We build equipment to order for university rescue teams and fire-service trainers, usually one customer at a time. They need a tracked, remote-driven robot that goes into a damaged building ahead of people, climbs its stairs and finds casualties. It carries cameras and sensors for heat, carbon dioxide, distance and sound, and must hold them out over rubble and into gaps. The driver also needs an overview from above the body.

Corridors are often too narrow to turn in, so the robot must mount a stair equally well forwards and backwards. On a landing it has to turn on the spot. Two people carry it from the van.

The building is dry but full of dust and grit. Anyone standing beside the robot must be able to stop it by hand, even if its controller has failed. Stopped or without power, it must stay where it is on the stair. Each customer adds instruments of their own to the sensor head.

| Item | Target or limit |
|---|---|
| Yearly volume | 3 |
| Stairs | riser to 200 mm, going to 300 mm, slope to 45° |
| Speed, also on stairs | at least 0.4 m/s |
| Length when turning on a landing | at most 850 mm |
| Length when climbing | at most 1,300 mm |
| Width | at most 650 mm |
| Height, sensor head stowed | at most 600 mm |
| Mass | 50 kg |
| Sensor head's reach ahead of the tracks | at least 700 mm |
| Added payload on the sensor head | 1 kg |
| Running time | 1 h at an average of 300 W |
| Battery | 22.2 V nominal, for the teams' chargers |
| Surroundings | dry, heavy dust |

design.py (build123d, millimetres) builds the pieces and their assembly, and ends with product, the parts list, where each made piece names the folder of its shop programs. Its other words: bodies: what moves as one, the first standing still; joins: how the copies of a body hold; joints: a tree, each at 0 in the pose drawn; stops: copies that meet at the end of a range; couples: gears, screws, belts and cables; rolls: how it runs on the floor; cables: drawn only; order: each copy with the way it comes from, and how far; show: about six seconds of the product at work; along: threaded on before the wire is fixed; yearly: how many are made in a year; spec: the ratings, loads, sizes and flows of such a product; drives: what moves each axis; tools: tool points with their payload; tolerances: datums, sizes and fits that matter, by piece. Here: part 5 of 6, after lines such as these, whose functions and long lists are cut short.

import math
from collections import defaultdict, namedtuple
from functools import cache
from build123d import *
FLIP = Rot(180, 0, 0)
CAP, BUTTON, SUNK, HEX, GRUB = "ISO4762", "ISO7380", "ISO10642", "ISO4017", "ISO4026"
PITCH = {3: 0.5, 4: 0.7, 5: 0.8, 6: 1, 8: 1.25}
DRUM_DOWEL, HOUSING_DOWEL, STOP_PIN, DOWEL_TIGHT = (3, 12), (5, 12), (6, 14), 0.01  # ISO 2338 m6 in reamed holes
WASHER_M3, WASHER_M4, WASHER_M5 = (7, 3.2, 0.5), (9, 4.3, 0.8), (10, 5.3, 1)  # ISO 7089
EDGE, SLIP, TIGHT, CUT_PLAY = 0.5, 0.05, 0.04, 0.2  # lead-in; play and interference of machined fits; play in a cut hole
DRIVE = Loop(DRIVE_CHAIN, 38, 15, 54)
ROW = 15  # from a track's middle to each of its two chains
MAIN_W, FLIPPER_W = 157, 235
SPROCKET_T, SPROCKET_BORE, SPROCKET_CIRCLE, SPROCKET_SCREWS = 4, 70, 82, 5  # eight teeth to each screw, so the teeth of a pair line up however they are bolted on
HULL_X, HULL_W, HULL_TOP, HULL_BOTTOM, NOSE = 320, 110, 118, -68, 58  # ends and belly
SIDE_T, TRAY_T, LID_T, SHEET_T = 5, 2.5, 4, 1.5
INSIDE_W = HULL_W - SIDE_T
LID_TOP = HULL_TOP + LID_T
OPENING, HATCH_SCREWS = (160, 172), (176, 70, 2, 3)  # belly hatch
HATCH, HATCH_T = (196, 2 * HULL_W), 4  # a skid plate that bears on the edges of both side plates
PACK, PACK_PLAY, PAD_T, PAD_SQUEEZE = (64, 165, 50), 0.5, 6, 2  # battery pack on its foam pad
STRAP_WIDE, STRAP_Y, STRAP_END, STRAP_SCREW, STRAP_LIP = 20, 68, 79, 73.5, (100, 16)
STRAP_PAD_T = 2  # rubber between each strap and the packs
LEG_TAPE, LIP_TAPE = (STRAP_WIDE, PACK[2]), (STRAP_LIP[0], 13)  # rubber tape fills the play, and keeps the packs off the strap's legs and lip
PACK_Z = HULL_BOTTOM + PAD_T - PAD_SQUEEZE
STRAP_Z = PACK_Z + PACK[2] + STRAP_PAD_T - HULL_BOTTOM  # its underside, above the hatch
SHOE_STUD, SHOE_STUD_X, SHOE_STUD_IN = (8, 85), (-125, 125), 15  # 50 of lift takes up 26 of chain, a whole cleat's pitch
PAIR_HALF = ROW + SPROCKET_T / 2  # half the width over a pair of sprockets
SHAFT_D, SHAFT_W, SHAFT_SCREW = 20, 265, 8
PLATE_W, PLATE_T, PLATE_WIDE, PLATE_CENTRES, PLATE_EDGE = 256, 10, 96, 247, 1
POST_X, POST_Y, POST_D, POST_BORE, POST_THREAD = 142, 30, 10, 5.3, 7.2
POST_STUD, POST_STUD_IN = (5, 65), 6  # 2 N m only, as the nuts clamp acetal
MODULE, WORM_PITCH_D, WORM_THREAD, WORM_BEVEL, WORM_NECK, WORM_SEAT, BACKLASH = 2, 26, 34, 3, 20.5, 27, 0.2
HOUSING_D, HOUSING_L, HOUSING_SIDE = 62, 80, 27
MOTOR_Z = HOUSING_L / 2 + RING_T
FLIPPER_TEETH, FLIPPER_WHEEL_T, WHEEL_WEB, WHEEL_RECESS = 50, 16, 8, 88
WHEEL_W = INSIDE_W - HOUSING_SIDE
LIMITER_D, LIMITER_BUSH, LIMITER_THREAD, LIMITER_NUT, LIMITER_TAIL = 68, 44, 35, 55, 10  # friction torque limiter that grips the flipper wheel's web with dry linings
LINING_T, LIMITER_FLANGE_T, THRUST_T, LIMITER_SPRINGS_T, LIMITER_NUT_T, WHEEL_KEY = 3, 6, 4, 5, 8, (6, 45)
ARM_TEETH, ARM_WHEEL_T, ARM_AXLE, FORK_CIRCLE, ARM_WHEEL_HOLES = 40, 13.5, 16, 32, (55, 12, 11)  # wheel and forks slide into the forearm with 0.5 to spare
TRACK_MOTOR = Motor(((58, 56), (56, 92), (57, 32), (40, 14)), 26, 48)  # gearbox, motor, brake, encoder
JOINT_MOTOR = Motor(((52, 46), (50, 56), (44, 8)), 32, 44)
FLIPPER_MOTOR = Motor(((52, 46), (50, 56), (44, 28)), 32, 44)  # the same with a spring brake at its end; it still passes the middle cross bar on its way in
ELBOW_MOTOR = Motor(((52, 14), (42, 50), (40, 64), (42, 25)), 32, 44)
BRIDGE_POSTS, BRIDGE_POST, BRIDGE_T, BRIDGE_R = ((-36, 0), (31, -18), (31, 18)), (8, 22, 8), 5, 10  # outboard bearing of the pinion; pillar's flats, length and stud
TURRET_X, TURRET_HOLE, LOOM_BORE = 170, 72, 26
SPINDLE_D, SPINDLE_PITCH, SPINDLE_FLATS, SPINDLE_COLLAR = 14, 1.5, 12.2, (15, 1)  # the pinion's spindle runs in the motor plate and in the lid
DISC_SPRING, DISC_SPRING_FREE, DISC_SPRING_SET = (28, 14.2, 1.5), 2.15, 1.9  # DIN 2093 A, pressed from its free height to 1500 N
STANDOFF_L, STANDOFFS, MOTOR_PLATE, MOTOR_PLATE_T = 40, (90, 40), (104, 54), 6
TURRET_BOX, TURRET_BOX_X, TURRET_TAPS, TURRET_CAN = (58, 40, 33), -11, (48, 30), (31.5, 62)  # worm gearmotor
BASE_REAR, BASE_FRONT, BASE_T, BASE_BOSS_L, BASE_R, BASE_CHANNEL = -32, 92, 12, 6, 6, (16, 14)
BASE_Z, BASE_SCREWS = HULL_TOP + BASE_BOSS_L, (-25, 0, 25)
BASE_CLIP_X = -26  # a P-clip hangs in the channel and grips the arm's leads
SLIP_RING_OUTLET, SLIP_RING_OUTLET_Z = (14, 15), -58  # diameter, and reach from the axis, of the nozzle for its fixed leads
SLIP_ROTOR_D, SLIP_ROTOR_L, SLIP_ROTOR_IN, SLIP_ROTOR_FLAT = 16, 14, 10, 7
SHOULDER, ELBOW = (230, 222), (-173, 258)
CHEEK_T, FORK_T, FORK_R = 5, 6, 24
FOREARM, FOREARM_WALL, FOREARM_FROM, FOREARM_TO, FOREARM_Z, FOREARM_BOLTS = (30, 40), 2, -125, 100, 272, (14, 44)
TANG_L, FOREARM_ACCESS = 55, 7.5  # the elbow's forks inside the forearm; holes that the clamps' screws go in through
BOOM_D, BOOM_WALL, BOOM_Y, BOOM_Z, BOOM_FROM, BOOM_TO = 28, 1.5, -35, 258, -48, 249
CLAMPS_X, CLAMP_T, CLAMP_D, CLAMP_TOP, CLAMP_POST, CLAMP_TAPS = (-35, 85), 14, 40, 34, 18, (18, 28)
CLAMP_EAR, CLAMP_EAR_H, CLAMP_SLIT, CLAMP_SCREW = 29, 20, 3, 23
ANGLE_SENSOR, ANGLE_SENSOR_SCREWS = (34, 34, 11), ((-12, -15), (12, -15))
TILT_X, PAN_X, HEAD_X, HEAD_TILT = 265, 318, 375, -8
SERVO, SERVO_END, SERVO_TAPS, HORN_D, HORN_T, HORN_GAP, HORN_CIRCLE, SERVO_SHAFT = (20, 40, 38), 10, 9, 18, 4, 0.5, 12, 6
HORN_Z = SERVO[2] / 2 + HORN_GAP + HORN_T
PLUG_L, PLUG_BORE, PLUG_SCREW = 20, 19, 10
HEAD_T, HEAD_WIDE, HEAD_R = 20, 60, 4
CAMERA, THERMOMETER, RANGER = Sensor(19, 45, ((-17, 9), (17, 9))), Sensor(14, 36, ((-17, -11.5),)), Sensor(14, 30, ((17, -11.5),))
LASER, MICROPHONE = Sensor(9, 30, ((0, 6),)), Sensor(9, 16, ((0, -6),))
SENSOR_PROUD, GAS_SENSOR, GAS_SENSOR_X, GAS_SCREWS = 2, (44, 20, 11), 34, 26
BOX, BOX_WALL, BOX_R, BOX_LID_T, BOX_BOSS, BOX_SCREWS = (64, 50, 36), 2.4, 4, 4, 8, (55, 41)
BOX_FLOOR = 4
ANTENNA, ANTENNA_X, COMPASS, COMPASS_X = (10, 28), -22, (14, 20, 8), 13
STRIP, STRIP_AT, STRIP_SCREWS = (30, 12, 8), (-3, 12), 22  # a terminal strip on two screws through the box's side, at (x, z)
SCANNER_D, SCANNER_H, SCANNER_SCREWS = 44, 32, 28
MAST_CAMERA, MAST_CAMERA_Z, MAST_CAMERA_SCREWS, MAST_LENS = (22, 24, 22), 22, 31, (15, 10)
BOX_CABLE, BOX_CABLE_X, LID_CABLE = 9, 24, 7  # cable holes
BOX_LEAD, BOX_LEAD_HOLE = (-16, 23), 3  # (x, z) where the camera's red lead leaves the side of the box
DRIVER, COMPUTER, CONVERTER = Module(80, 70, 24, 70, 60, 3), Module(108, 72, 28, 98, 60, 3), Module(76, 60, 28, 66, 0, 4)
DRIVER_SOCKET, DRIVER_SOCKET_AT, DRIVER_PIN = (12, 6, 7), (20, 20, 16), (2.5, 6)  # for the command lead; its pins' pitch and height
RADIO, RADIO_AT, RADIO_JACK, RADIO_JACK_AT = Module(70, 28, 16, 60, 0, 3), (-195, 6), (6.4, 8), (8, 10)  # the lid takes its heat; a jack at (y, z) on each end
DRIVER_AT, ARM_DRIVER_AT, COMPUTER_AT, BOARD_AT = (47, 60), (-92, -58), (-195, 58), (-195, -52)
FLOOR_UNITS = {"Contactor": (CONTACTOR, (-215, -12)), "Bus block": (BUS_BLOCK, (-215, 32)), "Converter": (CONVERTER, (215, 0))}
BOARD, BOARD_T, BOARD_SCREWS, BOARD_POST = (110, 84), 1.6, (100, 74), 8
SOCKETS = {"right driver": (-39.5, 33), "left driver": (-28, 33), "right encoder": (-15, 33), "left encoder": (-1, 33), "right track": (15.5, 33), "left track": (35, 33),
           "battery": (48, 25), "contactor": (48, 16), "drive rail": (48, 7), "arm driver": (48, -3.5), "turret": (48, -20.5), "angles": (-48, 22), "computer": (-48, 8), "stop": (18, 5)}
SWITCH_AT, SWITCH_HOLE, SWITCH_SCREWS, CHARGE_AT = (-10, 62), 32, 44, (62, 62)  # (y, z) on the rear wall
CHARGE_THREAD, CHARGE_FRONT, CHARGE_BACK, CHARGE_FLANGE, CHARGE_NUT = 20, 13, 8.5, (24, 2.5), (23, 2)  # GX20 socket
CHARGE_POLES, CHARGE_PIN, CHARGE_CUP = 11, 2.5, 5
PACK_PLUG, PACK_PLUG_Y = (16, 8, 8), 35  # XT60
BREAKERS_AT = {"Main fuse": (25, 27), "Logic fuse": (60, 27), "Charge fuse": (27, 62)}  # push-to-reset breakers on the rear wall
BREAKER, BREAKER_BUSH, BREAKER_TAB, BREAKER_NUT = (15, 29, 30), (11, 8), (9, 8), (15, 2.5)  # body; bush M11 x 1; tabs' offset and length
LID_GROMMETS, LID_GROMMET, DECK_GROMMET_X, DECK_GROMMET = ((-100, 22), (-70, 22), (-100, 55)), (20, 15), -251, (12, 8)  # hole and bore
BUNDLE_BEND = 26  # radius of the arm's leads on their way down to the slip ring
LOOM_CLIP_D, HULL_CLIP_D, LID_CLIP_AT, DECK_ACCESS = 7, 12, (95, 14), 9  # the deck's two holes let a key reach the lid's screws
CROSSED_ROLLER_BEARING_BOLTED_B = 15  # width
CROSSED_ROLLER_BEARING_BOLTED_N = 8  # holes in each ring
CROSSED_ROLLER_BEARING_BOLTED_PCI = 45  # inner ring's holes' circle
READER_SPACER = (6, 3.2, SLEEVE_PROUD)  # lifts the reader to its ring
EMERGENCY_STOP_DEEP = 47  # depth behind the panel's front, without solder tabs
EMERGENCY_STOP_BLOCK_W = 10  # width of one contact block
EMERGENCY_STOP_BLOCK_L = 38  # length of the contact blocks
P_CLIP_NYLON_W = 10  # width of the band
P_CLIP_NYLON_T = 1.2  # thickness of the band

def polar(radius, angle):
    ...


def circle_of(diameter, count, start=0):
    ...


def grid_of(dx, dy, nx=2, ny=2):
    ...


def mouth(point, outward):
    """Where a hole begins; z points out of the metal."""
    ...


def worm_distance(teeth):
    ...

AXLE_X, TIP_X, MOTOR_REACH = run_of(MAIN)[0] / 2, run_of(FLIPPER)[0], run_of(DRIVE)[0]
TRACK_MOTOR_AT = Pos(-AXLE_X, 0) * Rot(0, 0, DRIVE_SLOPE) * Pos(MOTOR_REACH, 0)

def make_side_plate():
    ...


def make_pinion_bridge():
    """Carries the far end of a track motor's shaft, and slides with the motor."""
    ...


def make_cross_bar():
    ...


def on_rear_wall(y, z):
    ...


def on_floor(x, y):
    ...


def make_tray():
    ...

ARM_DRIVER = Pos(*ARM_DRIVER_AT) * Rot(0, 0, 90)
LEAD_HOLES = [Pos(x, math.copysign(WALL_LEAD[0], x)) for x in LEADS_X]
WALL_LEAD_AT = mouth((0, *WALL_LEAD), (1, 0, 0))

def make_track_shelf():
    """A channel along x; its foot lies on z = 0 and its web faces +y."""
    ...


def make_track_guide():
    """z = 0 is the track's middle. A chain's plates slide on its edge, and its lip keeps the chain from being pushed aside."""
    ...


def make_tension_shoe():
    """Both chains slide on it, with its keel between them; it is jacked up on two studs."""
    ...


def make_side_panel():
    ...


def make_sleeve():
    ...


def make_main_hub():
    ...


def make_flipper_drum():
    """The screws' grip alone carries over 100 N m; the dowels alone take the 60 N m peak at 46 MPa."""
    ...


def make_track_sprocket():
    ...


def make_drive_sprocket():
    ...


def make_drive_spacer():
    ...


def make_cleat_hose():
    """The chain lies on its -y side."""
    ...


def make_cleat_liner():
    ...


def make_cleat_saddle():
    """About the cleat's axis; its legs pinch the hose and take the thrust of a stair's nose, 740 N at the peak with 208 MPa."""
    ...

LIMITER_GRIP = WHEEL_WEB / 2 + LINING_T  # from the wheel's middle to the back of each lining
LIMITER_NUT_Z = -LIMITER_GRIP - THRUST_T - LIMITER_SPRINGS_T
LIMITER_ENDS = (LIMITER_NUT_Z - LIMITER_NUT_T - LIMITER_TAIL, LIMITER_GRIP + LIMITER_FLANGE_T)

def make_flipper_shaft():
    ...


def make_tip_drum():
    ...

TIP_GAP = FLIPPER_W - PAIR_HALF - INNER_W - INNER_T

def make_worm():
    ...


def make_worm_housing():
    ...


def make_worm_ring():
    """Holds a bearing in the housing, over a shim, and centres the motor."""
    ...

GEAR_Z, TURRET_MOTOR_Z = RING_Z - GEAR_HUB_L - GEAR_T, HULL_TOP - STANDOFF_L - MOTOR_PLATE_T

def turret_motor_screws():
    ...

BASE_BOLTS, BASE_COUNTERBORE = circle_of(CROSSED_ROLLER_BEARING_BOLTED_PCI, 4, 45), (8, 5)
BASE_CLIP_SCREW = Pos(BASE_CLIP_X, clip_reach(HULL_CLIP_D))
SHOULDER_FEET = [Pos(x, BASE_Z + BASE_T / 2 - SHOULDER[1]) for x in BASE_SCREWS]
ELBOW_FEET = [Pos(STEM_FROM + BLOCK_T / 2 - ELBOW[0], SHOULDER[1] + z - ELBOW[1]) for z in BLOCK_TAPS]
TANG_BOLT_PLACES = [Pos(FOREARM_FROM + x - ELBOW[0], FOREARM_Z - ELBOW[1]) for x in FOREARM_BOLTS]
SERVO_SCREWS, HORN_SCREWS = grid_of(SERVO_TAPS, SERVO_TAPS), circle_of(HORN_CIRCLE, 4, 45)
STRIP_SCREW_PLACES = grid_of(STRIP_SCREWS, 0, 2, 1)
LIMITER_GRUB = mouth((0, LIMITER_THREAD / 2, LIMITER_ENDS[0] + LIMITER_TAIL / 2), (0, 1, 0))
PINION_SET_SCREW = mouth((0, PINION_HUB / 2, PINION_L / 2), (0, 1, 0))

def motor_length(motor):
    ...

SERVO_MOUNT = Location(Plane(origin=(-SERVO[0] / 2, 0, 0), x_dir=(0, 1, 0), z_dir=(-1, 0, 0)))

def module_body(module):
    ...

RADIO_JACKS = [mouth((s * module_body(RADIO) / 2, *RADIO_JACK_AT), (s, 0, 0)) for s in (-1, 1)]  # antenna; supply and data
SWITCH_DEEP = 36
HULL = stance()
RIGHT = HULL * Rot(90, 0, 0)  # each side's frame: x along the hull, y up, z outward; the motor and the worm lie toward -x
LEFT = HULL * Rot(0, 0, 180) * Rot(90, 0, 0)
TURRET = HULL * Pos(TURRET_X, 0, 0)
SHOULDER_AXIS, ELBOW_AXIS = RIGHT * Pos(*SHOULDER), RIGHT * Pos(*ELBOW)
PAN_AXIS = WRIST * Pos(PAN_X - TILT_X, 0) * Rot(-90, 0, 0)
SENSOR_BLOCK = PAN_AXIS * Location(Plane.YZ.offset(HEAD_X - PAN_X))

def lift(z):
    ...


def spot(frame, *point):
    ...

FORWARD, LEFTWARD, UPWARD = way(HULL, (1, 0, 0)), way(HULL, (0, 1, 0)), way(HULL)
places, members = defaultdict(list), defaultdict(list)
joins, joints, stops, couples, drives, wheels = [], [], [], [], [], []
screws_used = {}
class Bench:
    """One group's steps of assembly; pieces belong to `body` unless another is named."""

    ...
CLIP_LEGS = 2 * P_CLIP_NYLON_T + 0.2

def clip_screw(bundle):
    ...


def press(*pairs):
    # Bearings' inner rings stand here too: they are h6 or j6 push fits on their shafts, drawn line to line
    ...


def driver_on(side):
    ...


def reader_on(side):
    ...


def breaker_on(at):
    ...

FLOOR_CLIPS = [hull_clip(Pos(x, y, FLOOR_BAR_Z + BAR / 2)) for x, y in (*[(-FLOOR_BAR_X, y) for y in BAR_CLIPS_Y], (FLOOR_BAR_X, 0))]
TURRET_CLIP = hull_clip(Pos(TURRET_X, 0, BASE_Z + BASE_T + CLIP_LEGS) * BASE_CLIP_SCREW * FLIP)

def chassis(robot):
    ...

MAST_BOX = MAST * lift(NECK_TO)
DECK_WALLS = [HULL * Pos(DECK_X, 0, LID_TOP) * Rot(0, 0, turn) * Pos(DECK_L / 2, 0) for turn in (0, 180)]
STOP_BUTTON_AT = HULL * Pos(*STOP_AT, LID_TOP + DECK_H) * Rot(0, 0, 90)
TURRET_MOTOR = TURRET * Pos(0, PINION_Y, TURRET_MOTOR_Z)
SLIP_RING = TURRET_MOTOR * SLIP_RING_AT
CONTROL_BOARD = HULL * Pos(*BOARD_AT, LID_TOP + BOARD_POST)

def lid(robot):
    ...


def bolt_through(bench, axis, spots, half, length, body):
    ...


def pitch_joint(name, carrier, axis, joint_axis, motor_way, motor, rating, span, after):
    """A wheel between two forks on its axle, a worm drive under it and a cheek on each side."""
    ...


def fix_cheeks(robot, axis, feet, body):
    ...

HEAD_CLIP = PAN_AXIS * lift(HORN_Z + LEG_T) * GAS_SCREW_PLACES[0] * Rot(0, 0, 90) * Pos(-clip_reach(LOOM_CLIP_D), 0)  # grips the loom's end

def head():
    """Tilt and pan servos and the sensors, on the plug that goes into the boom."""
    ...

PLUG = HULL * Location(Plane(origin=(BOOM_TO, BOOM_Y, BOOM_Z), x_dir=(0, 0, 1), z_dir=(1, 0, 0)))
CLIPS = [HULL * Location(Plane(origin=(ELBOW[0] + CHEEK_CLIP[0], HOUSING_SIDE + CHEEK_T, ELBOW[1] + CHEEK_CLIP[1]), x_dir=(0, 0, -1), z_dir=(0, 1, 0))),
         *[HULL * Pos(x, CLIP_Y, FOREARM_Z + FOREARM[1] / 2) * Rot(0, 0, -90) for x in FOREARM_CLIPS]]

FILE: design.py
def arm(robot):
    base = TURRET * lift(BASE_Z)
    robot.put("Turret base", base, body="turret")
    robot.screw(CAP, 4, 20, base * lift(BASE_T - BASE_COUNTERBORE[1]), BASE_BOLTS, "turret")
    legs = base * BASE_CLIP_SCREW * lift(BASE_T + CLIP_LEGS)
    robot.put("Turret clip", TURRET_CLIP, UPWARD, body="turret")
    robot.put("Washer M4", legs, body="turret")
    robot.screw(BUTTON, 4, 10, legs * lift(WASHER_M4[2]), body="turret")
    # At the worst, 5.5 N m x 40 x 0.30 at the shoulder and 2.6 N m x 40 x 0.30 at the elbow
    robot.take(pitch_joint("shoulder", "turret", SHOULDER_AXIS, LEFTWARD, -FORWARD, "Joint motor", {"rated": 55, "peak": 110, "speed": 16}, 150, {"elbow": 60}), UPWARD, 30)
    fix_cheeks(robot, SHOULDER_AXIS, SHOULDER_FEET, "turret")
    robot.take(pitch_joint("elbow", "shoulder", ELBOW_AXIS, -LEFTWARD, FORWARD, "Elbow motor", {"rated": 27, "peak": 55, "speed": 16}, 170, {"shoulder": 20}), UPWARD, 70)
    fix_cheeks(robot, ELBOW_AXIS, ELBOW_FEET, "shoulder")
    robot.clip("Loom clip", LOOM_CLIP_D, CLIPS[:1], 8, "shoulder")
    robot.put_all("Fork spacer", [ELBOW_AXIS * lift(-ARM_WHEEL_T / 2) * at for at in TANG_BOLT_PLACES], UPWARD, 30, "elbow")

    bench = Bench("forearm", "elbow")
    bench.put("Forearm", HULL * Pos(FOREARM_FROM, 0, FOREARM_Z))
    clamps = [HULL * Location(Plane.YZ.offset(x)) * Pos(BOOM_Y, BOOM_Z) for x in CLAMPS_X]
    names = bench.put_all("Boom clamp", clamps, -LEFTWARD)
    bench.screw(CAP, 4, 12, Pos(), [at * mouth((CLAMP_D / 2 + FOREARM_WALL, y, 0), (1, 0, 0)) for at in clamps for y in CLAMP_TAPS], inside=FOREARM[0])
    boom = bench.put("Boom", HULL * Pos(BOOM_FROM, BOOM_Y, BOOM_Z), FORWARD, 150)
    bench.screw(CAP, 4, 20, Pos(), [at * mouth((-CLAMP_SCREW, CLAMP_EAR_H / 2, 0), (0, 1, 0)) for at in clamps])
    joins.extend([clamp, boom, "clamp"] for clamp in names)
    press((bench.put("Tube plug", HULL * mouth((BOOM_FROM, BOOM_Y, BOOM_Z), (-1, 0, 0)), travel=12), boom))
    bench.put_all("Loom clip", CLIPS[1:])
    bench.put_all("Clip rivet", [at * clip_screw(LOOM_CLIP_D) for at in CLIPS[1:]])
    bench.take(head(), FORWARD, PLUG_L + 10)
    for s in (-1, 1):
        bench.screw(BUTTON, 3, 5, PLUG * mouth((0, s * BOOM_D / 2, -PLUG_SCREW), (0, s, 0)))
    robot.take(bench, FORWARD, TANG_L + 5)
    bolt_through(robot, ELBOW_AXIS, TANG_BOLT_PLACES, FOREARM[0] / 2, 40, "elbow")


def batteries(robot):
    """Both packs are charged in place. To renew them, the hull is set on blocks, and they come out on the hatch and are unplugged."""
    bench, floor = Bench("batteries", "hull"), HULL * lift(HULL_BOTTOM)
    belly = floor * FLIP * lift(HATCH_T)
    joins.append([bench.put("Hatch", floor * FLIP), bench.put("Battery pad", floor), "glue"])
    for s in (-1, 1):
        bench.put("Battery", HULL * Pos(s * PACK[0] / 2, 0, PACK_Z))
    for name, turn in (("left", 0), ("right", 180)):
        lined, seat = Bench(f"{name} strap", "hull"), floor * Rot(0, 0, turn) * Pos(0, STRAP_Y)
        strap, top = lined.put("Battery strap", seat), seat * lift(STRAP_Z - STRAP_PAD_T)
        linings = [lined.put("Strap pad", top, -UPWARD), lined.put("Lip tape", top * Pos(0, PACK[1] / 2 + PACK_PLAY - STRAP_Y) * Rot(90, 0, 0))]
        linings += [lined.put("Leg tape", top * Rot(0, 0, side) * Pos(0, PACK[0] + PACK_PLAY) * Rot(90, 0, 0), travel=10) for side in (90, -90)]
        joins.extend([strap, lining, "glue"] for lining in linings)
        bench.take(lined, UPWARD, PACK[2] + 10)
    bench.bolt(belly, grid_of(2 * STRAP_SCREW, 2 * STRAP_Y), HATCH_T + SHEET_T, 12, SUNK)
    robot.take(bench, -UPWARD, PACK[2] + 20)
    robot.screw(SUNK, 4, 10, belly, grid_of(*HATCH_SCREWS))


SHAFTS_OF = {"right": ("rear flippers", "front flippers"), "left": ("front flippers", "rear flippers")}  # at -x and +x of each side's frame
robot = Bench("robot", "hull")
for stage in (chassis, lid, arm, batteries):
    stage(robot)


# ---------------------------------------------------------------- Wiring
# Battery rail, 22.2 V: two 8 Ah packs, each plugged in by an XT60 lead with a service loop, meet on the bus block; from there through the 40 A breaker
#   and the main switch, in 6 mm2 wire. A 10 A breaker guards the thin branches: converter and control board.
# Charging, 25.2 V, 8 A: from the socket on the rear wall through its own 10 A breaker to the bus block, ahead of the main switch. Each pack balances its own cells.
# Safe rail, 22.2 V, 1.8 A: from the control board through the stop button's first contact. It alone feeds the contactor's coil, both track brakes
#   (0.5 A each, closed without power), the three drivers' enable inputs and, from the enable cores of the two side drivers, both flipper brakes (0.3 A each, closed without power).
#   So the button stops and holds tracks and flippers with no help from the controller, which also reads it.
# Drive rail, 22.2 V, 40 A: behind the contactor. It feeds three dual drivers (25 A a channel, 50 A peak):
#   right: right track motor (11 A) and rear flipper motor (4.5 A); left: left track motor and front flipper motor; deck: shoulder (4.5 A) and elbow (2.3 A).
#   The turret motor (1.2 A) has its bridge on the control board, behind a 3 A fuse. There a diode leads back to the battery what the motors give while the contactor is open.
# Logic rail, 12 V, 10 A, from the converter, ahead of the contactor: computer, radio, cameras and head sensors.
# Servo rail, 12 V, 4 A: from the logic rail through the stop button's second contact to both servos.
# Sensor rails, 5 V: 1 A from the control board for encoders and angle sensors, 2 A from the computer for compass, scanner, gas sensor, laser and microphone.
# Slip ring: all that goes to the arm crosses the turret on it, so no lead is twisted. Six 10 A rings: shoulder motor (9 A peak), elbow motor (4.7 A peak) and servo rail.
#   Twenty-four 2 A rings: spare leads from the computer to the head, for customers' instruments, 6; angle sensors 4; the head's 12 V, 5 V and ground 3; two cameras' video 4; servo bus 2; thermometer, range and gas sensors, microphone and laser 5.
# Encoders and angle sensors end at the control board, and so does the lead from each driver's signal socket (ground, command, enable).
# The board's serial link, the servo bus, cameras, scanner, radio and head sensors end at the computer. The radio's coax goes up to its antenna in the mast's cable.

# Leads that share a way are drawn as one cable, and their plugs are left out

cables = []
RED, BLACK, GREY, CREAM = "red plastic", "black plastic", "grey plastic", "#ece4d0 plastic"


def run(body, *points, frame=HULL):
    return [(body, spot(frame, *point)) for point in points]


def cable(diameter, finish, *runs):
    nodes = [node for part in runs for node in part]
    at = [point for _, point in nodes]
    ways = [sum(((q - p).normalized() for p, q in zip(at[max(k - 1, 0):k + 1], at[max(k - 1, 0) + 1:k + 2])), Vector()).normalized() for k in range(len(at))]
    cables.append({"d": diameter, "finish": finish, "through": [[body, list(point), list(toward)] for (body, point), toward in zip(nodes, ways)]})


def terminal(at, module, k, rise=16):
    """A module's k-th terminal from its middle, and a point clear of it."""
    x = 9 * (k + 0.5 * (int(module_body(module) // 9) % 2 == 0))
    return run("hull", (x, module.width / 2 - 5, module.height - 5.5), (x, module.width / 2 - 5, module.height - 5.5 + rise), frame=at)


def command(driver, rise):
    """A driver's signal socket, and a point clear of it."""
    return run("hull", (0, 0, DRIVER_PIN[1]), (0, 0, DRIVER_PIN[1] + rise), frame=driver * Pos(*DRIVER_SOCKET_AT))


def tail(body, at, motor, side):
    """From behind a gearmotor to one of its two terminals."""
    return run(body, (0, 9 * side, -motor_length(motor) - 17), (0, 9 * side, -motor_length(motor) - 5), frame=at)


def plug(socket, along=0):
    x, y = SOCKETS[socket]
    return run("hull", (x, y + along, BOARD_T), (x, y + along, BOARD_T + 16), frame=CONTROL_BOARD)


def through_lid(k, dx=0, dy=0):
    """Down through a grommet."""
    x, y = LID_GROMMETS[k]
    return run("hull", (x + dx, y + dy, LID_TOP + 12), (x + dx, y + dy, HULL_TOP - 12))


def into_deck(k, *loop):
    """Up through the lid, round a loop of (x, z) points, and in through the front or the rear wall."""
    x, y, _ = LEAD_HOLES[k].position
    return (run("hull", (x, y, HULL_TOP - 12), (x, y, LID_TOP + 6), *[(along, y, z) for along, z in loop])
            + run("hull", (0, 0, 8), (0, 0, -12), frame=DECK_WALLS[k] * WALL_LEAD_AT))


def through_clip(body, at, bundle, step, across=0, up=0):
    return run(body, *[(across, s * P_CLIP_NYLON_W, bundle / 2 + P_CLIP_NYLON_T + up) for s in (-step, step)], frame=at)


def along_floor(k, step, seat):
    """Through a clip on a floor bar, forward if step is 1, in one of its four seats."""
    return through_clip("hull", FLOOR_CLIPS[k], HULL_CLIP_D, step, *tuple(polar(3.3, 45 + 90 * seat))[:2])


def bend(body, x, y, z, radius, *angles):
    """Round (x, z) in an upright plane along the hull."""
    return run(body, *[(x + p.X, y, z + p.Y) for p in (polar(radius, angle) for angle in angles)])


def over_slip_ring(diameter, finish, seat, in_hull, *on_arm):
    """A lead to the arm is two cables: through the lid's clip down to the slip ring's case, and from its rotor up through the turret's clip.

    It lies `seat` degrees round the bundle.
    """
    out, y, _ = polar((HULL_CLIP_D - diameter) / 2 - CUT_PLAY, seat)  # tape makes the bundle tight in both clips
    hang, outlet, low = HULL_CLIP_D / 2 + P_CLIP_NYLON_T, TURRET_X - SLIP_RING_OUTLET[1], TURRET_MOTOR_Z + SLIP_RING_OUTLET_Z
    x, z, r = LID_CLIP_AT[0] + P_CLIP_NYLON_W / 2, HULL_TOP - STANDOFF_L - hang, BUNDLE_BEND
    cable(diameter, finish, in_hull, run("hull", (20, y, 88), (x - 1.5 * P_CLIP_NYLON_W, y, z - out)), bend("hull", x, y, z - r, r - out, 90, 60, 30, 0),
          bend("hull", x + 2 * r, y, low + r, r + out, 180, 210, 240), run("hull", (x + 2 * r, y, low - out), (outlet, y, low - out)))
    z, r = BASE_Z + BASE_T + CLIP_LEGS - hang, -BASE_CLIP_X - P_CLIP_NYLON_W / 2
    cable(diameter, finish, run("turret", (out, y, SLIP_ROTOR_L), frame=SLIP_RING), bend("turret", TURRET_X - r, y, z - r, r + out, 0, 30, 60, 90),
          run("turret", (TURRET_X - r - P_CLIP_NYLON_W, y, z + out)), *on_arm)

def wiring():
    arm_driver, computer, switch = HULL * lift(LID_TOP) * ARM_DRIVER, HULL * Pos(*COMPUTER_AT, LID_TOP), HULL * on_rear_wall(*SWITCH_AT)

    def unit(piece, k, rise=8):
        module, at = FLOOR_UNITS[piece]
        return terminal(HULL * on_floor(*at), module, k, rise)

    def stud(s):
        return run("hull", (8 * s, 0, -SWITCH_DEEP - 8), (8 * s, 0, -SWITCH_DEEP - 24), frame=switch)

    def contact(block, end):
        x, z = block * EMERGENCY_STOP_BLOCK_W / 2, 8 - EMERGENCY_STOP_DEEP
        return run("hull", (x, end * (EMERGENCY_STOP_BLOCK_L / 2 - 6), z), (x, end * (EMERGENCY_STOP_BLOCK_L / 2 + 8), z), frame=STOP_BUTTON_AT)

    def tab(piece, s):
        end = -BREAKER[2] - BREAKER_TAB[1]
        return run("hull", (0, BREAKER_TAB[0] * s, end), (0, BREAKER_TAB[0] * s, end - 14), frame=breaker_on(BREAKERS_AT[piece]))

    def cup(s):
        end = -CHARGE_BACK - CHARGE_CUP
        return run("hull", (0, s * CHARGE_POLES / 2, end), (0, s * CHARGE_POLES / 2, end - 30), frame=breaker_on(CHARGE_AT))

    # Supply: the bus block's two rear studs are plus and its two front ones minus
    for seat, (s, pole, finish) in enumerate(((-1, 1, RED), (1, 1, RED), (1, -1, BLACK), (-1, -1, BLACK))):
        x, y, top = s * PACK[0] / 2 + pole * PACK_PLUG[0] / 4, 30 + 6 * seat, PACK_Z + PACK[2] + PACK_PLUG[2]
        cable(4.5, finish, run("hull", (x, PACK_PLUG_Y, top), (x, PACK_PLUG_Y, top + 16), (x + 16, y - 8, 42), (30, y + 6, 70), (-10, y + 14, 56), (-56, y + 8, 26), (-70, y + 4, -12),
                               (-82, y + 2, -44), (-110, y, -52)), along_floor(2, -1, seat), run("hull", (-192, 42 + pole * 3, -34 + 3 * pole)), unit("Bus block", -pole, 12)[::-1])
    cable(4.5, RED, unit("Bus block", -2, 12), run("hull", (-246, 38, -16), (-250, 36, 12)), tab("Main fuse", 1)[::-1])
    cable(4.5, RED, tab("Main fuse", -1), run("hull", (-244, 4, 38)), stud(-1)[::-1])
    cable(4.5, RED, stud(1), run("hull", (-240, -16, 50), (-252, -10, 14), (-248, -2, -14)), unit("Contactor", -2)[::-1])
    cable(2.5, RED, stud(1), run("hull", (-236, 20, 62), (-246, 48, 36)), tab("Logic fuse", -1)[::-1])
    cable(2.5, RED, tab("Logic fuse", 1), run("hull", (-250, 66, 4), (-244, 52, -22), (-200, 24, -22), (-186, -8, -38)), along_floor(0, 1, 0),
          run("hull", (-110, -14, -50), (-80, -14, -42), (-69, -14, -10), (-40, -14, 2), (40, -6, 2), (69, 4, -10), (80, 8, -42), (110, 10, -50)), along_floor(3, 1, 0),
          run("hull", (182, 22, -34)), unit("Converter", -3)[::-1])
    cable(2.5, BLACK, unit("Bus block", 0), run("hull", (-196, 20, -30), (-184, -6, -42)), along_floor(0, 1, 3),
          run("hull", (-110, -10, -53), (-80, -10, -42), (-69, -10, -10), (-40, -10, 2), (40, -2, 2), (69, 8, -10), (80, 12, -42), (110, 14, -53)), along_floor(3, 1, 1),
          run("hull", (186, 18, -28)), unit("Converter", -2)[::-1])
    cable(4, BLACK, tab("Logic fuse", 1), run("hull", (-244, 78, 50), (-250, 56, 90), (-282, -20, 94), (-292, -78, 88)), into_deck(1, (-306, 131), (-324, 131), (-327, 146), (-306, 153)),
          run("hull", (-215, -80, 157), (-160, -44, 158)), plug("battery")[::-1])
    for k, pole, finish in ((-1, 1, RED), (0, -1, BLACK)):
        cable(2, finish, unit("Contactor", k), run("hull", (-196, 6 + pole, -12), (-150, 15 + pole, 50)), through_lid(0, -4, 3 + pole)[::-1], plug("contactor", pole)[::-1])
    cable(5, CREAM, unit("Converter", 1), run("hull", (200, 22, -20), (176, 24, 8), (140, 24, 36), (70, 40, 80), (58, 76, 92)), into_deck(0, (44, 144)),
          run("hull", (-40, 100, 155), (-120, 100, 157)), terminal(computer, COMPUTER, 4, 8)[::-1])
    cable(4, GREY, terminal(computer, COMPUTER, 3, 8), run("hull", (-175, 70, 156), (-200, 10, 156), (-232, -34, 154)), plug("computer")[::-1])
    cable(4, RED, unit("Contactor", 1), run("hull", (-186, 8, 0), (-110, 18, 60)), through_lid(1, -3, -3)[::-1],
          run("hull", (-85, 0, 150), (-118, -14, 154)), terminal(arm_driver, DRIVER, 2, 10)[::-1])
    cable(4, BLACK, unit("Bus block", 1, 12), run("hull", (-184, 26, 0), (-106, 24, 58)), through_lid(1, 3, -3)[::-1], run("hull", (-82, -4, 154), (-114, -20, 157)),
          terminal(arm_driver, DRIVER, 1, 12)[::-1])
    for k, finish, end in ((2, RED, plug("drive rail", 1.25)), (1, BLACK, plug("drive rail", -1.25))):
        cable(2, finish, terminal(arm_driver, DRIVER, k, 10), end[::-1])
    cable(3, GREY, command(arm_driver, 10), run("hull", (-130, -47, 158)), plug("arm driver")[::-1])

    # Charging
    cable(2.5, RED, cup(-1), run("hull", (-258, 48, 62)), tab("Charge fuse", 1)[::-1])
    cable(2.5, RED, tab("Charge fuse", -1), run("hull", (-254, 26, 44), (-254, 28, 0), (-244, 36, -24)), unit("Bus block", -2)[::-1])
    cable(2.5, BLACK, cup(1), run("hull", (-252, 76, 44), (-252, 72, 0), (-236, 56, -26)), unit("Bus block", 0)[::-1])

    # Stop button
    cable(2, RED, contact(-1, 1), run("hull", (-120, 58, 140), (-134, 10, 156), (-160, -36, 157)), plug("stop", 1.25)[::-1])
    cable(2, RED, contact(-1, -1), run("hull", (-36, 62, 132), (-60, 42, 144), (-130, 6, 159), (-158, -40, 159)), plug("stop", -1.25)[::-1])
    cable(2, RED, terminal(computer, COMPUTER, 4, 8), run("hull", (-135, 90, 152), (-115, 83, 134)), contact(1, 1)[::-1])
    cable(2, RED, contact(1, -1), run("hull", (-36, 92, 130), (-60, 101, 136), (-130, 102, 144), (-165, 100, 155)), terminal(computer, COMPUTER, 2, 8)[::-1])

    # Each side's driver, motors and encoders
    for name, side, s in (("right", RIGHT, 1), ("left", LEFT, -1)):
        driver, motor = driver_on(side), side * TRACK_MOTOR_AT * lift(INSIDE_W)
        joint_motor = side * Location(Plane(origin=(MOTOR_Z - AXLE_X, worm_distance(FLIPPER_TEETH), WHEEL_W), x_dir=(0, -1, 0), z_dir=(-1, 0, 0)))
        for finish, source, k, seat in ((RED, unit("Contactor", 1), -3, 1 + s), (BLACK, unit("Bus block", 0), -2, 2 + s)):
            y = 4 + 5 * seat
            cable(4.5, finish, source, run("hull", (-187, y, -30)), along_floor(1, 1, seat), run("hull", (-110, y, -52), (-82, y, -44), (-70, y, -12), (-52, y - 12 * s, 16 + 3 * k)),
                  terminal(driver, DRIVER, k)[::-1])
        for pole, finish, k in ((1, RED, -1), (-1, BLACK, 0)):
            cable(3.5, finish, terminal(driver, DRIVER, k), run("hull", (0, 28 + 2 * pole, 20), (-50, 26 + 2 * pole, -45), (-62, 8 + 5 * pole, -92), frame=side),
                  run("hull", (12, 9 * pole, -motor_length(TRACK_MOTOR) - 9), (0, 9 * pole, -motor_length(TRACK_MOTOR) - 5), frame=motor))
            cable(2.5, finish, terminal(driver, DRIVER, k + 2), run("hull", (10, 52 + 2 * pole, 62), frame=side), tail("hull", joint_motor, FLIPPER_MOTOR, pole))
        # the flipper brake's lead, from the enable and ground cores at the driver's signal socket
        cable(2, GREY, run("hull", (0, -22, -116), (0, -34, -116), frame=joint_motor), run("hull", (0, 50, 50), frame=side), command(driver, 20)[::-1])
        # brake and encoder lead, flipper encoder lead, and the driver's commands
        cable(4, GREY, run("hull", (0, 20, -187), (0, 34, -187), frame=motor), run("hull", (-85, 32, -40), frame=side), run("hull", (-90, 20, 70)), through_lid(0, 3, 3 * s)[::-1],
              plug(f"{name} track")[::-1])
        cable(4, GREY, run("hull", (55, 0, 5), (72, 0, 5), frame=reader_on(side)), run("hull", (135, 25, 85), (110, 30, 40), frame=side), run("hull", (-95, 35, 70)),
              through_lid(2, -3, 3 * s)[::-1], run("hull", (-130, 8, 148)), plug(f"{name} encoder")[::-1])
        cable(3, GREY, command(driver, 20), run("hull", (-30, 0, 70)), through_lid(0, -2, -3 - s)[::-1], run("hull", (-122, 10, 148), (-170, -2 - 2 * s, 154)), plug(f"{name} driver")[::-1])

    # Turret and arm
    can = TURRET_BOX_X - TURRET_BOX[0] / 2 - TURRET_CAN[1]
    cable(4, GREY, plug("turret"), run("hull", (-135, -34, 155), (-105, 5, 152)), through_lid(2, 3, -3), run("hull", (-60, 30, 80), (30, -50, 62)),
          run("hull", (can - 14, 0, -16), (can, 0, -16), frame=TURRET_MOTOR))
    shoulder_motor = SHOULDER_AXIS * Location(Plane(origin=(-MOTOR_Z, -worm_distance(ARM_TEETH), 0), x_dir=(0, 1, 0), z_dir=(1, 0, 0)))
    elbow_tail = ELBOW[0] + MOTOR_Z + motor_length(ELBOW_MOTOR) + 5
    for pole, finish in ((1, RED), (-1, BLACK)):
        over_slip_ring(2.5, finish, 180 + 16 * pole,
                       terminal(arm_driver, DRIVER, -1 - (pole < 0), 12) + run("hull", (-100, -50 + 2 * pole, 156), (-72, -5, 150)) + through_lid(1, 2 * pole, 1.5),
                       run("turret", (85, -5 * pole, 133), (56, -9 * pole, 148)), tail("turret", shoulder_motor, JOINT_MOTOR, pole))
        over_slip_ring(2.5, finish, -100 + 16 * pole,
                       terminal(arm_driver, DRIVER, -3 + 3 * (pole < 0), 12) + run("hull", (-96, -56 + 2 * pole, 158), (-68, -5, 153)) + through_lid(1, 2 * pole, 4.5),
                       run("turret", (128, -9, 132), (124, -22, 138), (126, -62, 146), (150, -86, 158), (182, -74, 171), (195, -46, 178), frame=HULL * lift(2 * pole)),  # slack for the shoulder
                       run("shoulder", (205, -46, 205 + 2 * pole), (150, -36, 190 + 2 * pole), (105, -36, 202 + 2 * pole), (55, -42, 178 + 2 * pole), (elbow_tail + 3, -9 * pole - 10, 178),
                           (elbow_tail + 2, -9 * pole, 196), (elbow_tail, -9 * pole, ELBOW[1] - worm_distance(ARM_TEETH))))
    sensor_y = HOUSING_SIDE + CHEEK_T + ANGLE_SENSOR[2]
    over_slip_ring(3, GREY, 120, plug("angles") + run("hull", (-225, -8, 154), (-190, 2, 154), (-120, 22, 150)) + through_lid(0, -4, -1),
                   run("turret", (128, 9, 130), (126, 24, 137), (170, 46, 165), (SHOULDER[0], sensor_y + 12, SHOULDER[1] - 14), (SHOULDER[0], sensor_y, SHOULDER[1])))
    cable(3, GREY, run("turret", (SHOULDER[0], sensor_y, SHOULDER[1]), (SHOULDER[0] - 6, sensor_y + 14, SHOULDER[1] + 8)),
          run("shoulder", (170, 40, 228), (50, 38, 226), (-100, 38, 246), (ELBOW[0] + 14, sensor_y + 12, ELBOW[1]), (ELBOW[0], sensor_y, ELBOW[1])))
    back, head_clip = HEAD_T + SENSOR_PROUD, through_clip("head pan", HEAD_CLIP, LOOM_CLIP_D, -1)

    def sensor_end(sensor, k=0):
        return run("head pan", (*sensor.places[k], back - sensor.length), (*sensor.places[k], back - sensor.length - 5), frame=SENSOR_BLOCK)

    over_slip_ring(7, BLACK, 0, terminal(computer, COMPUTER, 2, 8) + run("hull", (-150, 100, 156), (-112, 76, 152)) + through_lid(2, -1, 0),
                   run("turret", (131, 0, 134), (118, 4, 134), (109, 14, 136), (106, 28, 140), (113, 42, 145), (130, 50, 150), (215, 64, 185)),
                   run("shoulder", (225, 64, 235), (140, 42, 214), (50, 39, 216)), through_clip("shoulder", CLIPS[0], LOOM_CLIP_D, 1), run("shoulder", (-110, 46, 230), (-185, 62, 250)),
                   run("elbow", (-140, 48, 292), (-100, 14, 299)), through_clip("elbow", CLIPS[1], LOOM_CLIP_D, 1), run("elbow", (-10, 5, 312), (30, 4, 315)), through_clip("elbow", CLIPS[2], LOOM_CLIP_D, 1),
                   run("elbow", (150, -14, 286), (205, -24, 287), (234, -12, 287), (244, 14, 279), (250, 36, 266), (TILT_X, 47, BOOM_Z)),  # a slack loop, whose tip lies on the tilt axis
                   run("head tilt", (-38, 72, 9), (-32, 50, 23), (-24, 24, 33), (0, 0, 33), frame=PAN_AXIS), head_clip)
    cable(3, BLACK, head_clip[1:], run("head pan", (37, -15, 28), (34, -22, 23), (26, -21, 16), frame=PAN_AXIS), sensor_end(CAMERA)[::-1])
    for a, b in ((sensor_end(CAMERA), sensor_end(CAMERA, 1)), (sensor_end(CAMERA), sensor_end(THERMOMETER)), (sensor_end(CAMERA, 1), sensor_end(RANGER)),
                 (sensor_end(CAMERA), sensor_end(LASER)), (sensor_end(THERMOMETER), sensor_end(MICROPHONE))):
        cable(1.5, BLACK, a, b[::-1])
    cable(1.5, BLACK, sensor_end(THERMOMETER), run("head pan", (GAS_SENSOR_X, -18, -26), (GAS_SENSOR_X, -GAS_SENSOR[1] / 2, -30), frame=PAN_AXIS))
    cable(6, BLACK, run("elbow", (-10, 5, 312), (-16, -30, 303), (-10, -60, 272), (20, -60, 246), (80, -70, 238), (115, -60, 262), (150, -46, 277), (190, -35, 279), (235, -35, 279),
                        (TILT_X - SERVO[0] / 2, BOOM_Y, BOOM_Z + 22)))  # the servo bus leaves the loom above the forearm
    # The pan servo's lead crosses the tilt axis too, so that it needs the same length at every angle
    cable(3, BLACK, run("elbow", (TILT_X - SERVO[0] / 2, BOOM_Y + 12, BOOM_Z + 22), (247, -19, 279), (245, -6, 273), (252, 7, 264), (TILT_X, 13, BOOM_Z)),
          run("head tilt", (-34, 50, -3), (-12, 49, -4), (0, 40, 0), (0, SERVO[1] - SERVO_END, 0), frame=PAN_AXIS))

    # Radio and mast: the mast's cable ends on the terminal strip, and its cores go on to scanner, camera and compass
    jacks = [run("hull", (0, 0, RADIO_JACK[1]), (0, 0, RADIO_JACK[1] + 8), frame=HULL * Pos(*RADIO_AT, LID_TOP) * at) for at in RADIO_JACKS]
    (along, height), side = STRIP_AT, -BOX[1] / 2
    middle, top = side + BOX_WALL + STRIP[2] / 2, height + STRIP[1] / 2
    cable(4, GREY, jacks[1], run("hull", (-146, 20, 144), (-160, 40, 157), (-190, 74, 158)), terminal(computer, COMPUTER, 0, 8)[::-1])
    down = (run("hull", (2, -4, 18), (16, -1, 20), (BOX_CABLE_X, 0, 10), (BOX_CABLE_X + 1, 0, -2), frame=MAST_BOX)
            + run("hull", (DECK_GROMMET_X - 4, 0, 309), (DECK_GROMMET_X, 0, 280), (DECK_GROMMET_X, 0, 160), (DECK_GROMMET_X - 2, 14, 146)))
    cable(6, CREAM, run("hull", (along, middle + STRIP[2] / 2, height), frame=MAST_BOX), down, run("hull", (DECK_GROMMET_X - 4, 70, 148), (-245, 98, 152)),
          terminal(computer, COMPUTER, -4, 8)[::-1])
    cable(1.8, BLACK, run("hull", (ANTENNA_X + ANTENNA[0] / 2, 0, 9), (-8, -1, 13), frame=MAST_BOX), down, run("hull", (-249, 19, 137)), jacks[0][::-1])  # RG178, inside the cream sleeve
    for x, end in ((-8, ((0, 0, BOX[2] - 3), (0, 0, BOX[2] + BOX_LID_T))), (0, ((BOX[0] / 2 - 10, 0, MAST_CAMERA_Z + 4), (BOX[0] / 2, 0, MAST_CAMERA_Z))),
                   (8, ((COMPASS_X - 3, 6, 26), (COMPASS_X, 6, BOX_FLOOR + COMPASS[2])))):
        for pole, finish in ((1, RED), (-1, BLACK)):
            cable(1.5, finish, run("hull", *[(a, b + pole, c) for a, b, c in ((x, middle, top), (x, middle + 3, top + 8), *end)], frame=MAST_BOX))
    (x, z), lens = BOX_LEAD, (BOX[0] + MAST_CAMERA[2]) / 2
    cable(2, RED, run("hull", (x, middle + 2, top), (x, side + 4, z), (x + 1, side - 3, z), (x + 12, side - 7, z), (22, side - 4, 16), (lens - 3, -22, 4), (lens, -6, 2),
                      (lens, 0, MAST_CAMERA_Z - MAST_CAMERA[1] / 2), frame=MAST_BOX))


wiring()


# ---------------------------------------------------------------- Pieces

AL, AL_HARD, AL_SHEET, ACETAL, BRONZE = "aluminium 6061-T6", "aluminium 7075-T6", "aluminium 5052-H32", "acetal (POM)", "phosphor bronze"
BRIGHT, DECK_GREY, HARD_COAT = "aluminium", "#77736c paint", "#75603f hard anodised aluminium"
MADE = {
    (AL, BRIGHT): ("Side plate", "Cross bar", "Lid", "Main hub", "Flipper drum", "Drive spacer", "Flipper plate", "Inner plate", "Tip drum", "Tip spacer",
                   "Worm housing", "Worm ring", "Motor plate", "Turret base", "Shoulder cheek", "Elbow cheek", "Shoulder fork", "Elbow fork", "Arm stem", "Elbow block",
                   "Forearm", "Boom", "Wrist plug", "Sensor block", "Mast foot", "Hatch", "Pinion bridge", "Cleat saddle", "Drive dog"),
    (AL_SHEET, BRIGHT): ("Tray", "Battery strap", "Track shelf", "Side panel", "Wrist yoke", "Head leg"),
    (AL_SHEET, DECK_GREY): ("Deck top", "Deck wall", "Deck side"),
    (AL_HARD, BRIGHT): ("Sleeve", "Tip slider", "Turret gear"),
    (AL_HARD, HARD_COAT): ("Track sprocket", "Tip sprocket", "Drive sprocket", "Flipper hub"),
    (AL, "black anodised aluminium"): ("Boom clamp",),
    ("steel C45", "steel"): ("Tip axle", "Turret pinion", "Turret spindle", "Clutch washer"),
    ("stainless steel 303", "steel"): ("Arm axle",),
    ("alloy steel 42CrMo4", "steel"): ("Worm", "Flipper shaft"),
    (AL_HARD, "#6e4630 hard anodised aluminium"): ("Tip disc",),
    (ACETAL, "black plastic"): ("Track guide", "Tension shoe"),
    (ACETAL, "#d9d2bd plastic"): ("Flipper guide", "Flipper bush"),
    ("rubber NR", "black rubber"): ("Cleat hose", "Strap pad"),
    ("HDPE", "#6d9fd6 plastic"): ("Cleat liner",),
    ("foam", "dark grey foam"): ("Battery pad",),
    ("PVC", "white plastic"): ("Mast tube", "Mast cap"),
    ("PETG", CREAM): ("Mast box", "Mast lid"),
    ("FR4", "green plastic"): ("Control board",),
}


def bought(name, material, finish, grams, **more):
    return {"bought": name, "material": material, "finish": finish, "grams": grams, **more}


def tapped(size, depth, spots):
    return [{"male": False, "d": size, "pitch": PITCH[size], "from": list(at.position), "to": list(spot(at, 0, 0, -depth))} for at in spots]


def fine_thread(male, size, pitch, start, end):
    return [{"male": male, "d": size, "pitch": pitch, "from": [0, 0, start], "to": [0, 0, end]}]


def gearmotor(piece, name, motor, grams, finish):
    return {piece: bought(name, "steel", finish, grams, threads=tapped(5, 12, circle_of(motor.circle, 4, 45))), piece + " shaft": bought(name, "steel", "steel", 38)}


def own_bearing(size, name, grams):
    return {f"Bearing {size} {ring} ring": bought(name, "bearing steel", "ground steel", g) for ring, g in zip(("inner", "outer"), grams)}


SPACERS = {"Short spacer": PLATE_W - FLIPPER_W - PAIR_HALF, "Middle spacer": TIP_GAP, "Long spacer": 2 * ROW - SPROCKET_T, "Fork spacer": ARM_WHEEL_T}
LIMITER = "friction torque limiter 68 mm, bore 20 with keyway, dry linings, 40 to 200 N m"
TURRET_BEARING = "bolted crossed roller bearing 35 x 95 x 15, static 22.3 kN"
ENCODER = "absolute magnetic encoder ring and reader 51, bore 20, 18 bit SSI"
STOP_BUTTON = "emergency stop button 22 mm, 40 mm head, twist release, 2 NC"
TURRET_GEARMOTOR = "self-locking worm gear motor 24 V 20 W, 9 rpm, 6.9 N m, with encoder"
CAPSULE = "flanged capsule slip ring 25 x 76, 6 rings of 10 A and 24 of 2 A, gold contacts, with flying leads"
BUS_SERVO = "bus servo 12 V, 1.8 N m rated, 5.4 N m at stall, metal case, with horn and idler"
ISOLATOR = "rotary battery main switch 32 V 100 A"
BOUGHT = {
    **{piece: {"bought": standard, "finish": "blackened steel" if piece == "Cap screw M5x12" else "zinc steel"} for piece, standard in screws_used.items()},
    "Tapping screw": {"bought": "TAPPING 2.9x9.5"}, "Long tapping screw": {"bought": "TAPPING 2.9x13"},
    **{f"{piece} M{size}": {"bought": f"{standard} M{size}"} for piece, standard in (("Nut", "ISO10511"), ("Washer", "ISO7089")) for size in (3, 4, 5)},
    "Clinch nut": {"bought": "CLINCH M4"}, "Nut M8": {"bought": "ISO4032 M8"}, "Clutch nut": {"bought": f"ISO4035 M{SPINDLE_D}x{SPINDLE_PITCH}"},
    **{piece: {"bought": f"ROD M{size}x{length}"} for piece, (size, length) in (("Shoe stud", SHOE_STUD), ("Flipper stud", POST_STUD))},
    **{piece: {"bought": f"ISO2338 {d}x{length}"} for piece, (d, length) in (("Drum dowel", DRUM_DOWEL), ("Housing dowel", HOUSING_DOWEL), ("Stop pin", STOP_PIN))},
    "Worm pin": bought("slotted spring pin ISO 8752 4 x 20, heavy duty, 11.24 kN", "spring steel", "oiled spring steel", 1.172),
    "Worm shim": bought("laminated peel shim ring 25 x 34.8 x 1, leaves of 0.02", "stainless steel", "steel", 1.8),
    "Disc spring": bought(f"disc spring DIN 2093 A, 28 x 14.2 x 1.5, 2840 N, {DISC_SPRING_FREE} high when free", "spring steel 51CrV4", "phosphated, dark grey", 5.39),
    "Clutch lining": bought("dry friction washer 26 x 14.2 x 1.5, resin-bonded, friction 0.35", "phenolic laminate", "#4a4038 plastic", 1.1),
    "Limiter seal": bought("V-ring seal V-65A for shafts of 63 to 68", "rubber NBR", "black rubber", 6),
    "Magnet": bought("diametrically magnetised neodymium disc magnet 6 x 3", "neodymium", "nickel", 0.64),
    **{f"Bearing {size} {ring} ring": {"bought": f"BEARING {size}"} for size in ("6804", "6004", "6001") for ring in ("inner", "outer")},
    **own_bearing("7003", "sealed angular contact ball bearing 7003 AC, 17 x 35 x 10", (14, 25)),
    **own_bearing("6808", "sealed ball bearing 6808-2RS, 40 x 52 x 7", (12, 21)),
    **own_bearing("F6901", "flanged ball bearing F6901-2RS, 12 x 24 x 6", (4, 8)),
    "Large washer M6": bought("large or penny washer ISO7093 M6, 18 x 1.6, zinc steel", "mild steel", "zinc steel", 2.79),
    "Large washer M8": bought("large or penny washer ISO7093 M8, 24 x 2, zinc steel", "mild steel", "zinc steel", 6.23),
    "Circlip": bought("shaft circlip DIN 471 40 x 1.75, groove 37.5 x 1.85", "spring steel", "blackened spring steel", 6.01),
    "Wheel key": bought(f"parallel key DIN6885 A {WHEEL_KEY[0]} x {WHEEL_KEY[0]} x {WHEEL_KEY[1]}, steel C45", "steel C45", "bright steel", 12.3),
    "Reader spacer": bought("aluminium distance sleeve {} x {} x {}".format(*READER_SPACER), "aluminium", BRIGHT, 0.27),
    **{piece: bought(f"aluminium distance sleeve {POST_D} x {POST_BORE} x {length:g}", "aluminium", BRIGHT, 0.15 * length) for piece, length in SPACERS.items()},
    "Standoff": bought("brass hexagon pillar M4 x 40, tapped both ends", "brass", "brass", 12, threads=tapped(4, 12, [FLIP, lift(STANDOFF_L)])),
    "Board post": bought("brass hexagon pillar M3 x 8 with 4 mm stud", "brass", "brass", 1.7,
                         threads=tapped(3, 6, [lift(BOARD_POST)]) + [{"male": True, "d": 3, "pitch": 0.5, "from": [0, 0, 0], "to": [0, 0, -LID_T]}]),
    "Bridge post": bought(f"brass hexagon pillar M5 x {BRIDGE_POST[1]} with {BRIDGE_POST[2]} mm stud", "brass", "brass", 10,
                          threads=tapped(5, 10, [lift(BRIDGE_POST[1])]) + [{"male": True, "d": 5, "pitch": 0.8, "from": [0, 0, 0], "to": [0, 0, -BRIDGE_POST[2]]}]),
    "Cleat rivet": bought("solid shoulder rivet 4 x 6.5, shoulder 6 x 4.4, aluminium 2017", "aluminium", BRIGHT, 0.78, set=True),
    "Deck rivet": bought("aluminium pop rivet 3.2 x 6", "aluminium", BRIGHT, 0.25, set=True),
    "Clip rivet": bought("aluminium pop rivet 4 x 8", "aluminium", BRIGHT, 0.45, set=True),
    "Loom clip": bought("nylon P-clip 7 mm, 10 wide, M4, black", "pa6", "black plastic", 0.7, flexible=True),
    **{piece: bought("nylon P-clip 12 mm, 10 wide, M4, black", "pa6", "black plastic", 0.95, flexible=True) for piece in ("Hull clip", "Turret clip")},
    "Tube plug": bought("rubber push-in plug for 28 x 1.5 tube", "rubber", "black rubber", 3.8),
    "Lid grommet": bought("cable grommet 20 x 15 for a 4 mm plate", "rubber", "black rubber", 2),
    "Lead grommet": bought("cable grommet 12 x 8 for a 4 mm plate", "rubber", "black rubber", 1.1),
    "Deck grommet": bought("cable grommet 12 x 8 for 1.5 mm sheet", "rubber", "black rubber", 0.9),
    "Main chain": bought("roller chain 415 with a wide bent tab on each outer link, 112 pitches", "steel", "#43342a blackened steel", 564),
    **{piece: bought("roller chain 415 with a wide bent tab on each outer link, 74 pitches", "steel", "#43342a blackened steel", 372) for piece in ("Front chain", "Rear chain")},
    "Drive chain": bought(f"roller chain 06B-1, closed, {DRIVE.links} pitches", "steel", "blackened steel", 215),
    "Drive pinion": bought("chain pinion 06B-1, 15 teeth, finished bore 12 with keyway", "steel C45", "blackened steel", 110,
                           threads=tapped(5, 10, [PINION_SET_SCREW])),
    **{piece: bought(f"throated worm wheel, module {MODULE}, {teeth} teeth, one start, centrifugally cast CuSn12Ni, bored to order", BRONZE, "bronze", grams)
       for piece, teeth, grams in (("Flipper wheel", FLIPPER_TEETH, 590), ("Arm wheel", ARM_TEETH, 435))},
    "Limiter hub": bought(LIMITER, "steel", "blackened steel", 440,
                          threads=tapped(5, (LIMITER_THREAD - SHAFT_D) / 2, [LIMITER_GRUB]) + fine_thread(True, LIMITER_THREAD, 1.5, LIMITER_ENDS[0], -LIMITER_GRIP)),
    "Limiter nut": bought(LIMITER, "steel", "blackened steel", 220, threads=fine_thread(False, LIMITER_THREAD, 1.5, LIMITER_NUT_Z - LIMITER_NUT_T, LIMITER_NUT_Z)),
    **gearmotor("Track motor", "planetary gear motor 24 V 200 W, 20:1, 160 rpm, 11 N m, 500 N side load, with 2 N m spring brake and encoder", TRACK_MOTOR, 2100, "dark grey paint"),
    **gearmotor("Joint motor", "planetary gear motor 52 mm, 24 V 80 W, 33:1, 110 rpm, 5.5 N m, cross-drilled shaft", JOINT_MOTOR, 950, "steel"),
    **gearmotor("Flipper motor", "planetary gear motor 52 mm, 24 V 80 W, 33:1, 110 rpm, 5.5 N m, cross-drilled shaft, with 0.3 N m spring brake", FLIPPER_MOTOR, 1100, "steel"),
    **gearmotor("Elbow motor", "planetary gear motor 42 mm with output flange, 24 V 40 W, 33:1, 110 rpm, 2.6 N m, cross-drilled shaft", ELBOW_MOTOR, 780, "steel"),
    "Turret motor": bought(TURRET_GEARMOTOR, "zinc die casting", "zinc", 390, threads=tapped(4, 8, turret_motor_screws())),
    "Turret motor shaft": bought(TURRET_GEARMOTOR, "steel", "steel", 12),
    "Slip ring": bought(CAPSULE, "aluminium", "black anodised aluminium", 40),
    "Slip ring rotor": bought(CAPSULE, "aluminium", BRIGHT, 25),
    "Servo": bought(BUS_SERVO, "aluminium", BRIGHT, 72, threads=tapped(3, 6.5, [SERVO_MOUNT * at for at in SERVO_SCREWS])),
    "Servo horn": bought(BUS_SERVO, "aluminium", BRIGHT, 9, threads=tapped(3, HORN_T, [turn * lift(HORN_Z) * at for turn in (Pos(), FLIP) for at in HORN_SCREWS])),
    "Turret bearing outer ring": bought(TURRET_BEARING, "bearing steel", "ground steel", 371),
    "Turret bearing inner ring": bought(TURRET_BEARING, "bearing steel", "ground steel", 249, threads=tapped(
        4, CROSSED_ROLLER_BEARING_BOLTED_B, [lift(CROSSED_ROLLER_BEARING_BOLTED_B) * at for at in circle_of(CROSSED_ROLLER_BEARING_BOLTED_PCI, CROSSED_ROLLER_BEARING_BOLTED_N)])),
    "Encoder reader": bought(ENCODER, "zinc die casting", "zinc", 32),
    "Encoder ring": bought(ENCODER, "mild steel S235", "black magnetic rim on steel", 168.1, threads=tapped(
        4, 6.5, [mouth((16.5, 0, 14), (1, 0, 0)), mouth((0, 16.5, 14), (0, 1, 0))])),
    "Angle sensor": bought("absolute magnetic angle sensor 5 V, 12 bit", "pa6", "black plastic", 8),
    "Stop button body": bought(STOP_BUTTON, "pa6", "black plastic", 14, threads=[{"male": True, "d": 22, "pitch": 1.5, "from": [0, 0, -13], "to": [0, 0, -0.5]}]),
    "Stop button head": bought(STOP_BUTTON, "pa6", "red plastic", 14),
    "Stop button nut": bought(STOP_BUTTON, "pa6", "grey plastic", 4, threads=[{"male": False, "d": 22, "pitch": 1.5, "from": [0, 0, -8], "to": [0, 0, -2]}]),
    "Stop button contacts": bought(STOP_BUTTON, "pa6", "grey plastic", 28),
    "Main switch": bought(ISOLATOR, "pa6", "black plastic", 80), "Main switch knob": bought(ISOLATOR, "pa6", "red plastic", 9),
    **{piece: bought(f"self-adhesive rubber tape {PACK_PLAY} x {min(size)}, {max(size)} long", "rubber EPDM", "black rubber", 0.7) for piece, size in (("Leg tape", LEG_TAPE), ("Lip tape", LIP_TAPE))},
    "Battery": bought("LiPo battery pack 6S 22.2 V 8 Ah with balancing protection board, thermistor and XT60 plug", "lithium cells", "blue plastic", 1100),
    **{piece: bought(f"resettable fuse: thermal circuit breaker 32 V {amps} A, panel mounted", "pa6", "black plastic", 20,
                     threads=[{"male": True, "d": BREAKER_BUSH[0], "pitch": 1, "from": [0, 0, 0], "to": [0, 0, BREAKER_BUSH[1]]}]) for piece, amps in zip(BREAKERS_AT, (40, 10, 10))},
    "Fuse nut": bought("panel nut M11 x 1", "brass", "nickel", 2, threads=[{"male": False, "d": BREAKER_BUSH[0], "pitch": 1, "from": [0, 0, 0], "to": [0, 0, BREAKER_NUT[1]]}]),
    "Charge socket": bought("circular panel socket GX20, 2 poles, 10 A, with sunk sleeve contacts", "zinc die casting", "nickel", 16,
                            threads=fine_thread(True, CHARGE_THREAD, 1, 0, CHARGE_FRONT)),
    "Charge nut": bought("panel nut M20 x 1", "brass", "nickel", 2.4, threads=fine_thread(False, CHARGE_THREAD, 1, 0, CHARGE_NUT[1])),
    "Bus block": bought("covered bus bar terminal block, 2 poles with 2 studs each, 48 V 100 A", "pa6", "black plastic", 60),
    "Contactor": bought("DC contactor 24 V 100 A", "pa6", "black plastic", 190),
    "Converter": bought("DC-DC converter 24 V to 12 V 10 A", "aluminium", BRIGHT, 190),

    "Motor driver": bought("dual motor driver 24 V, 2 x 25 A, 50 A peak, with 3-pin signal socket", "aluminium", "black anodised aluminium", 180),
    "Computer": bought("embedded video computer 12 V 10 W", "aluminium", "black anodised aluminium", 260),
    "Radio": bought("radio modem 5 GHz 12 V 3 W, in a flanged aluminium case", "aluminium", "black anodised aluminium", 45),
    "Antenna": bought("passive stub antenna 5 GHz with coax lead", "abs", "black plastic", 5),
    "Terminal strip": bought("terminal strip, 10 poles, with two M3 inserts", "pa6", "grey plastic", 6, threads=tapped(3, STRIP[2] - 1, [at * FLIP for at in STRIP_SCREW_PLACES])),
    "Compass": bought("tilt-compensated compass sensor 5 V", "abs", "black plastic", 4),
    "Laser scanner": bought("laser range scanner 240 degrees 5 V 2.5 W", "abs", "black plastic", 90, threads=tapped(3, 6, [at * FLIP for at in grid_of(0, SCANNER_SCREWS, 1, 2)])),
    "Mast camera": bought("wide-angle camera 12 V 1 W", "abs", "black plastic", 25),
    "Camera": bought("bullet camera 12 V 1 W", "aluminium", BRIGHT, 28),
    "Thermometer": bought("infrared temperature sensor 12 V", "stainless steel", "steel", 18),
    "Range sensor": bought("distance sensor 12 V", "aluminium", "black anodised aluminium", 10),
    "Laser pointer": bought("laser pointer module 5 V 1 mW", "brass", "brass", 7),
    "Microphone": bought("electret microphone with amplifier 5 V", "aluminium", "black anodised aluminium", 2),
    "Gas sensor": bought("carbon dioxide sensor 5 V 1 W", "abs", "#e08a2c plastic", 14, threads=tapped(3, 5, grid_of(GAS_SCREWS, 0, 2, 1))),
}

if __name__ == "__main__":
    assembly = Compound(children=[
        *[at * make_side_plate() for at in places["Side plate"]],  # Side plate
        *[at * make_sleeve() for at in places["Sleeve"]],  # Sleeve
        *[at * make_track_shelf() for at in places["Track shelf"]],  # Track shelf
        *[at * make_track_guide() for at in places["Track guide"]],  # Track guide
        *[at * make_tension_shoe() for at in places["Tension shoe"]],  # Tension shoe
        *[at * make_pinion_bridge() for at in places["Pinion bridge"]],  # Pinion bridge
        *[at * make_cross_bar() for at in places["Cross bar"]],  # Cross bar
        *[at * make_flipper_shaft() for at in places["Flipper shaft"]],  # Flipper shaft
        *[at * make_worm() for at in places["Worm"]],  # Worm
        *[at * make_worm_housing() for at in places["Worm housing"]],  # Worm housing
        *[at * make_worm_ring() for at in places["Worm ring"]],  # Worm ring
        *[at * make_tray() for at in places["Tray"]],  # Tray
        *[at * make_main_hub() for at in places["Main hub"]],  # Main hub
        *[at * make_track_sprocket() for at in places["Track sprocket"]],  # Track sprocket
        *[at * make_drive_spacer() for at in places["Drive spacer"]],  # Drive spacer
        *[at * make_drive_sprocket() for at in places["Drive sprocket"]],  # Drive sprocket
        *[at * make_side_panel() for at in places["Side panel"]],  # Side panel
        *[at * make_cleat_saddle() for at in places["Cleat saddle"]],  # Cleat saddle
        *[at * make_cleat_hose() for at in places["Cleat hose"]],  # Cleat hose
        *[at * make_cleat_liner() for at in places["Cleat liner"]],  # Cleat liner
        *[at * make_flipper_drum() for at in places["Flipper drum"]],  # Flipper drum
        *[at * make_tip_drum() for at in places["Tip drum"]],  # Tip drum
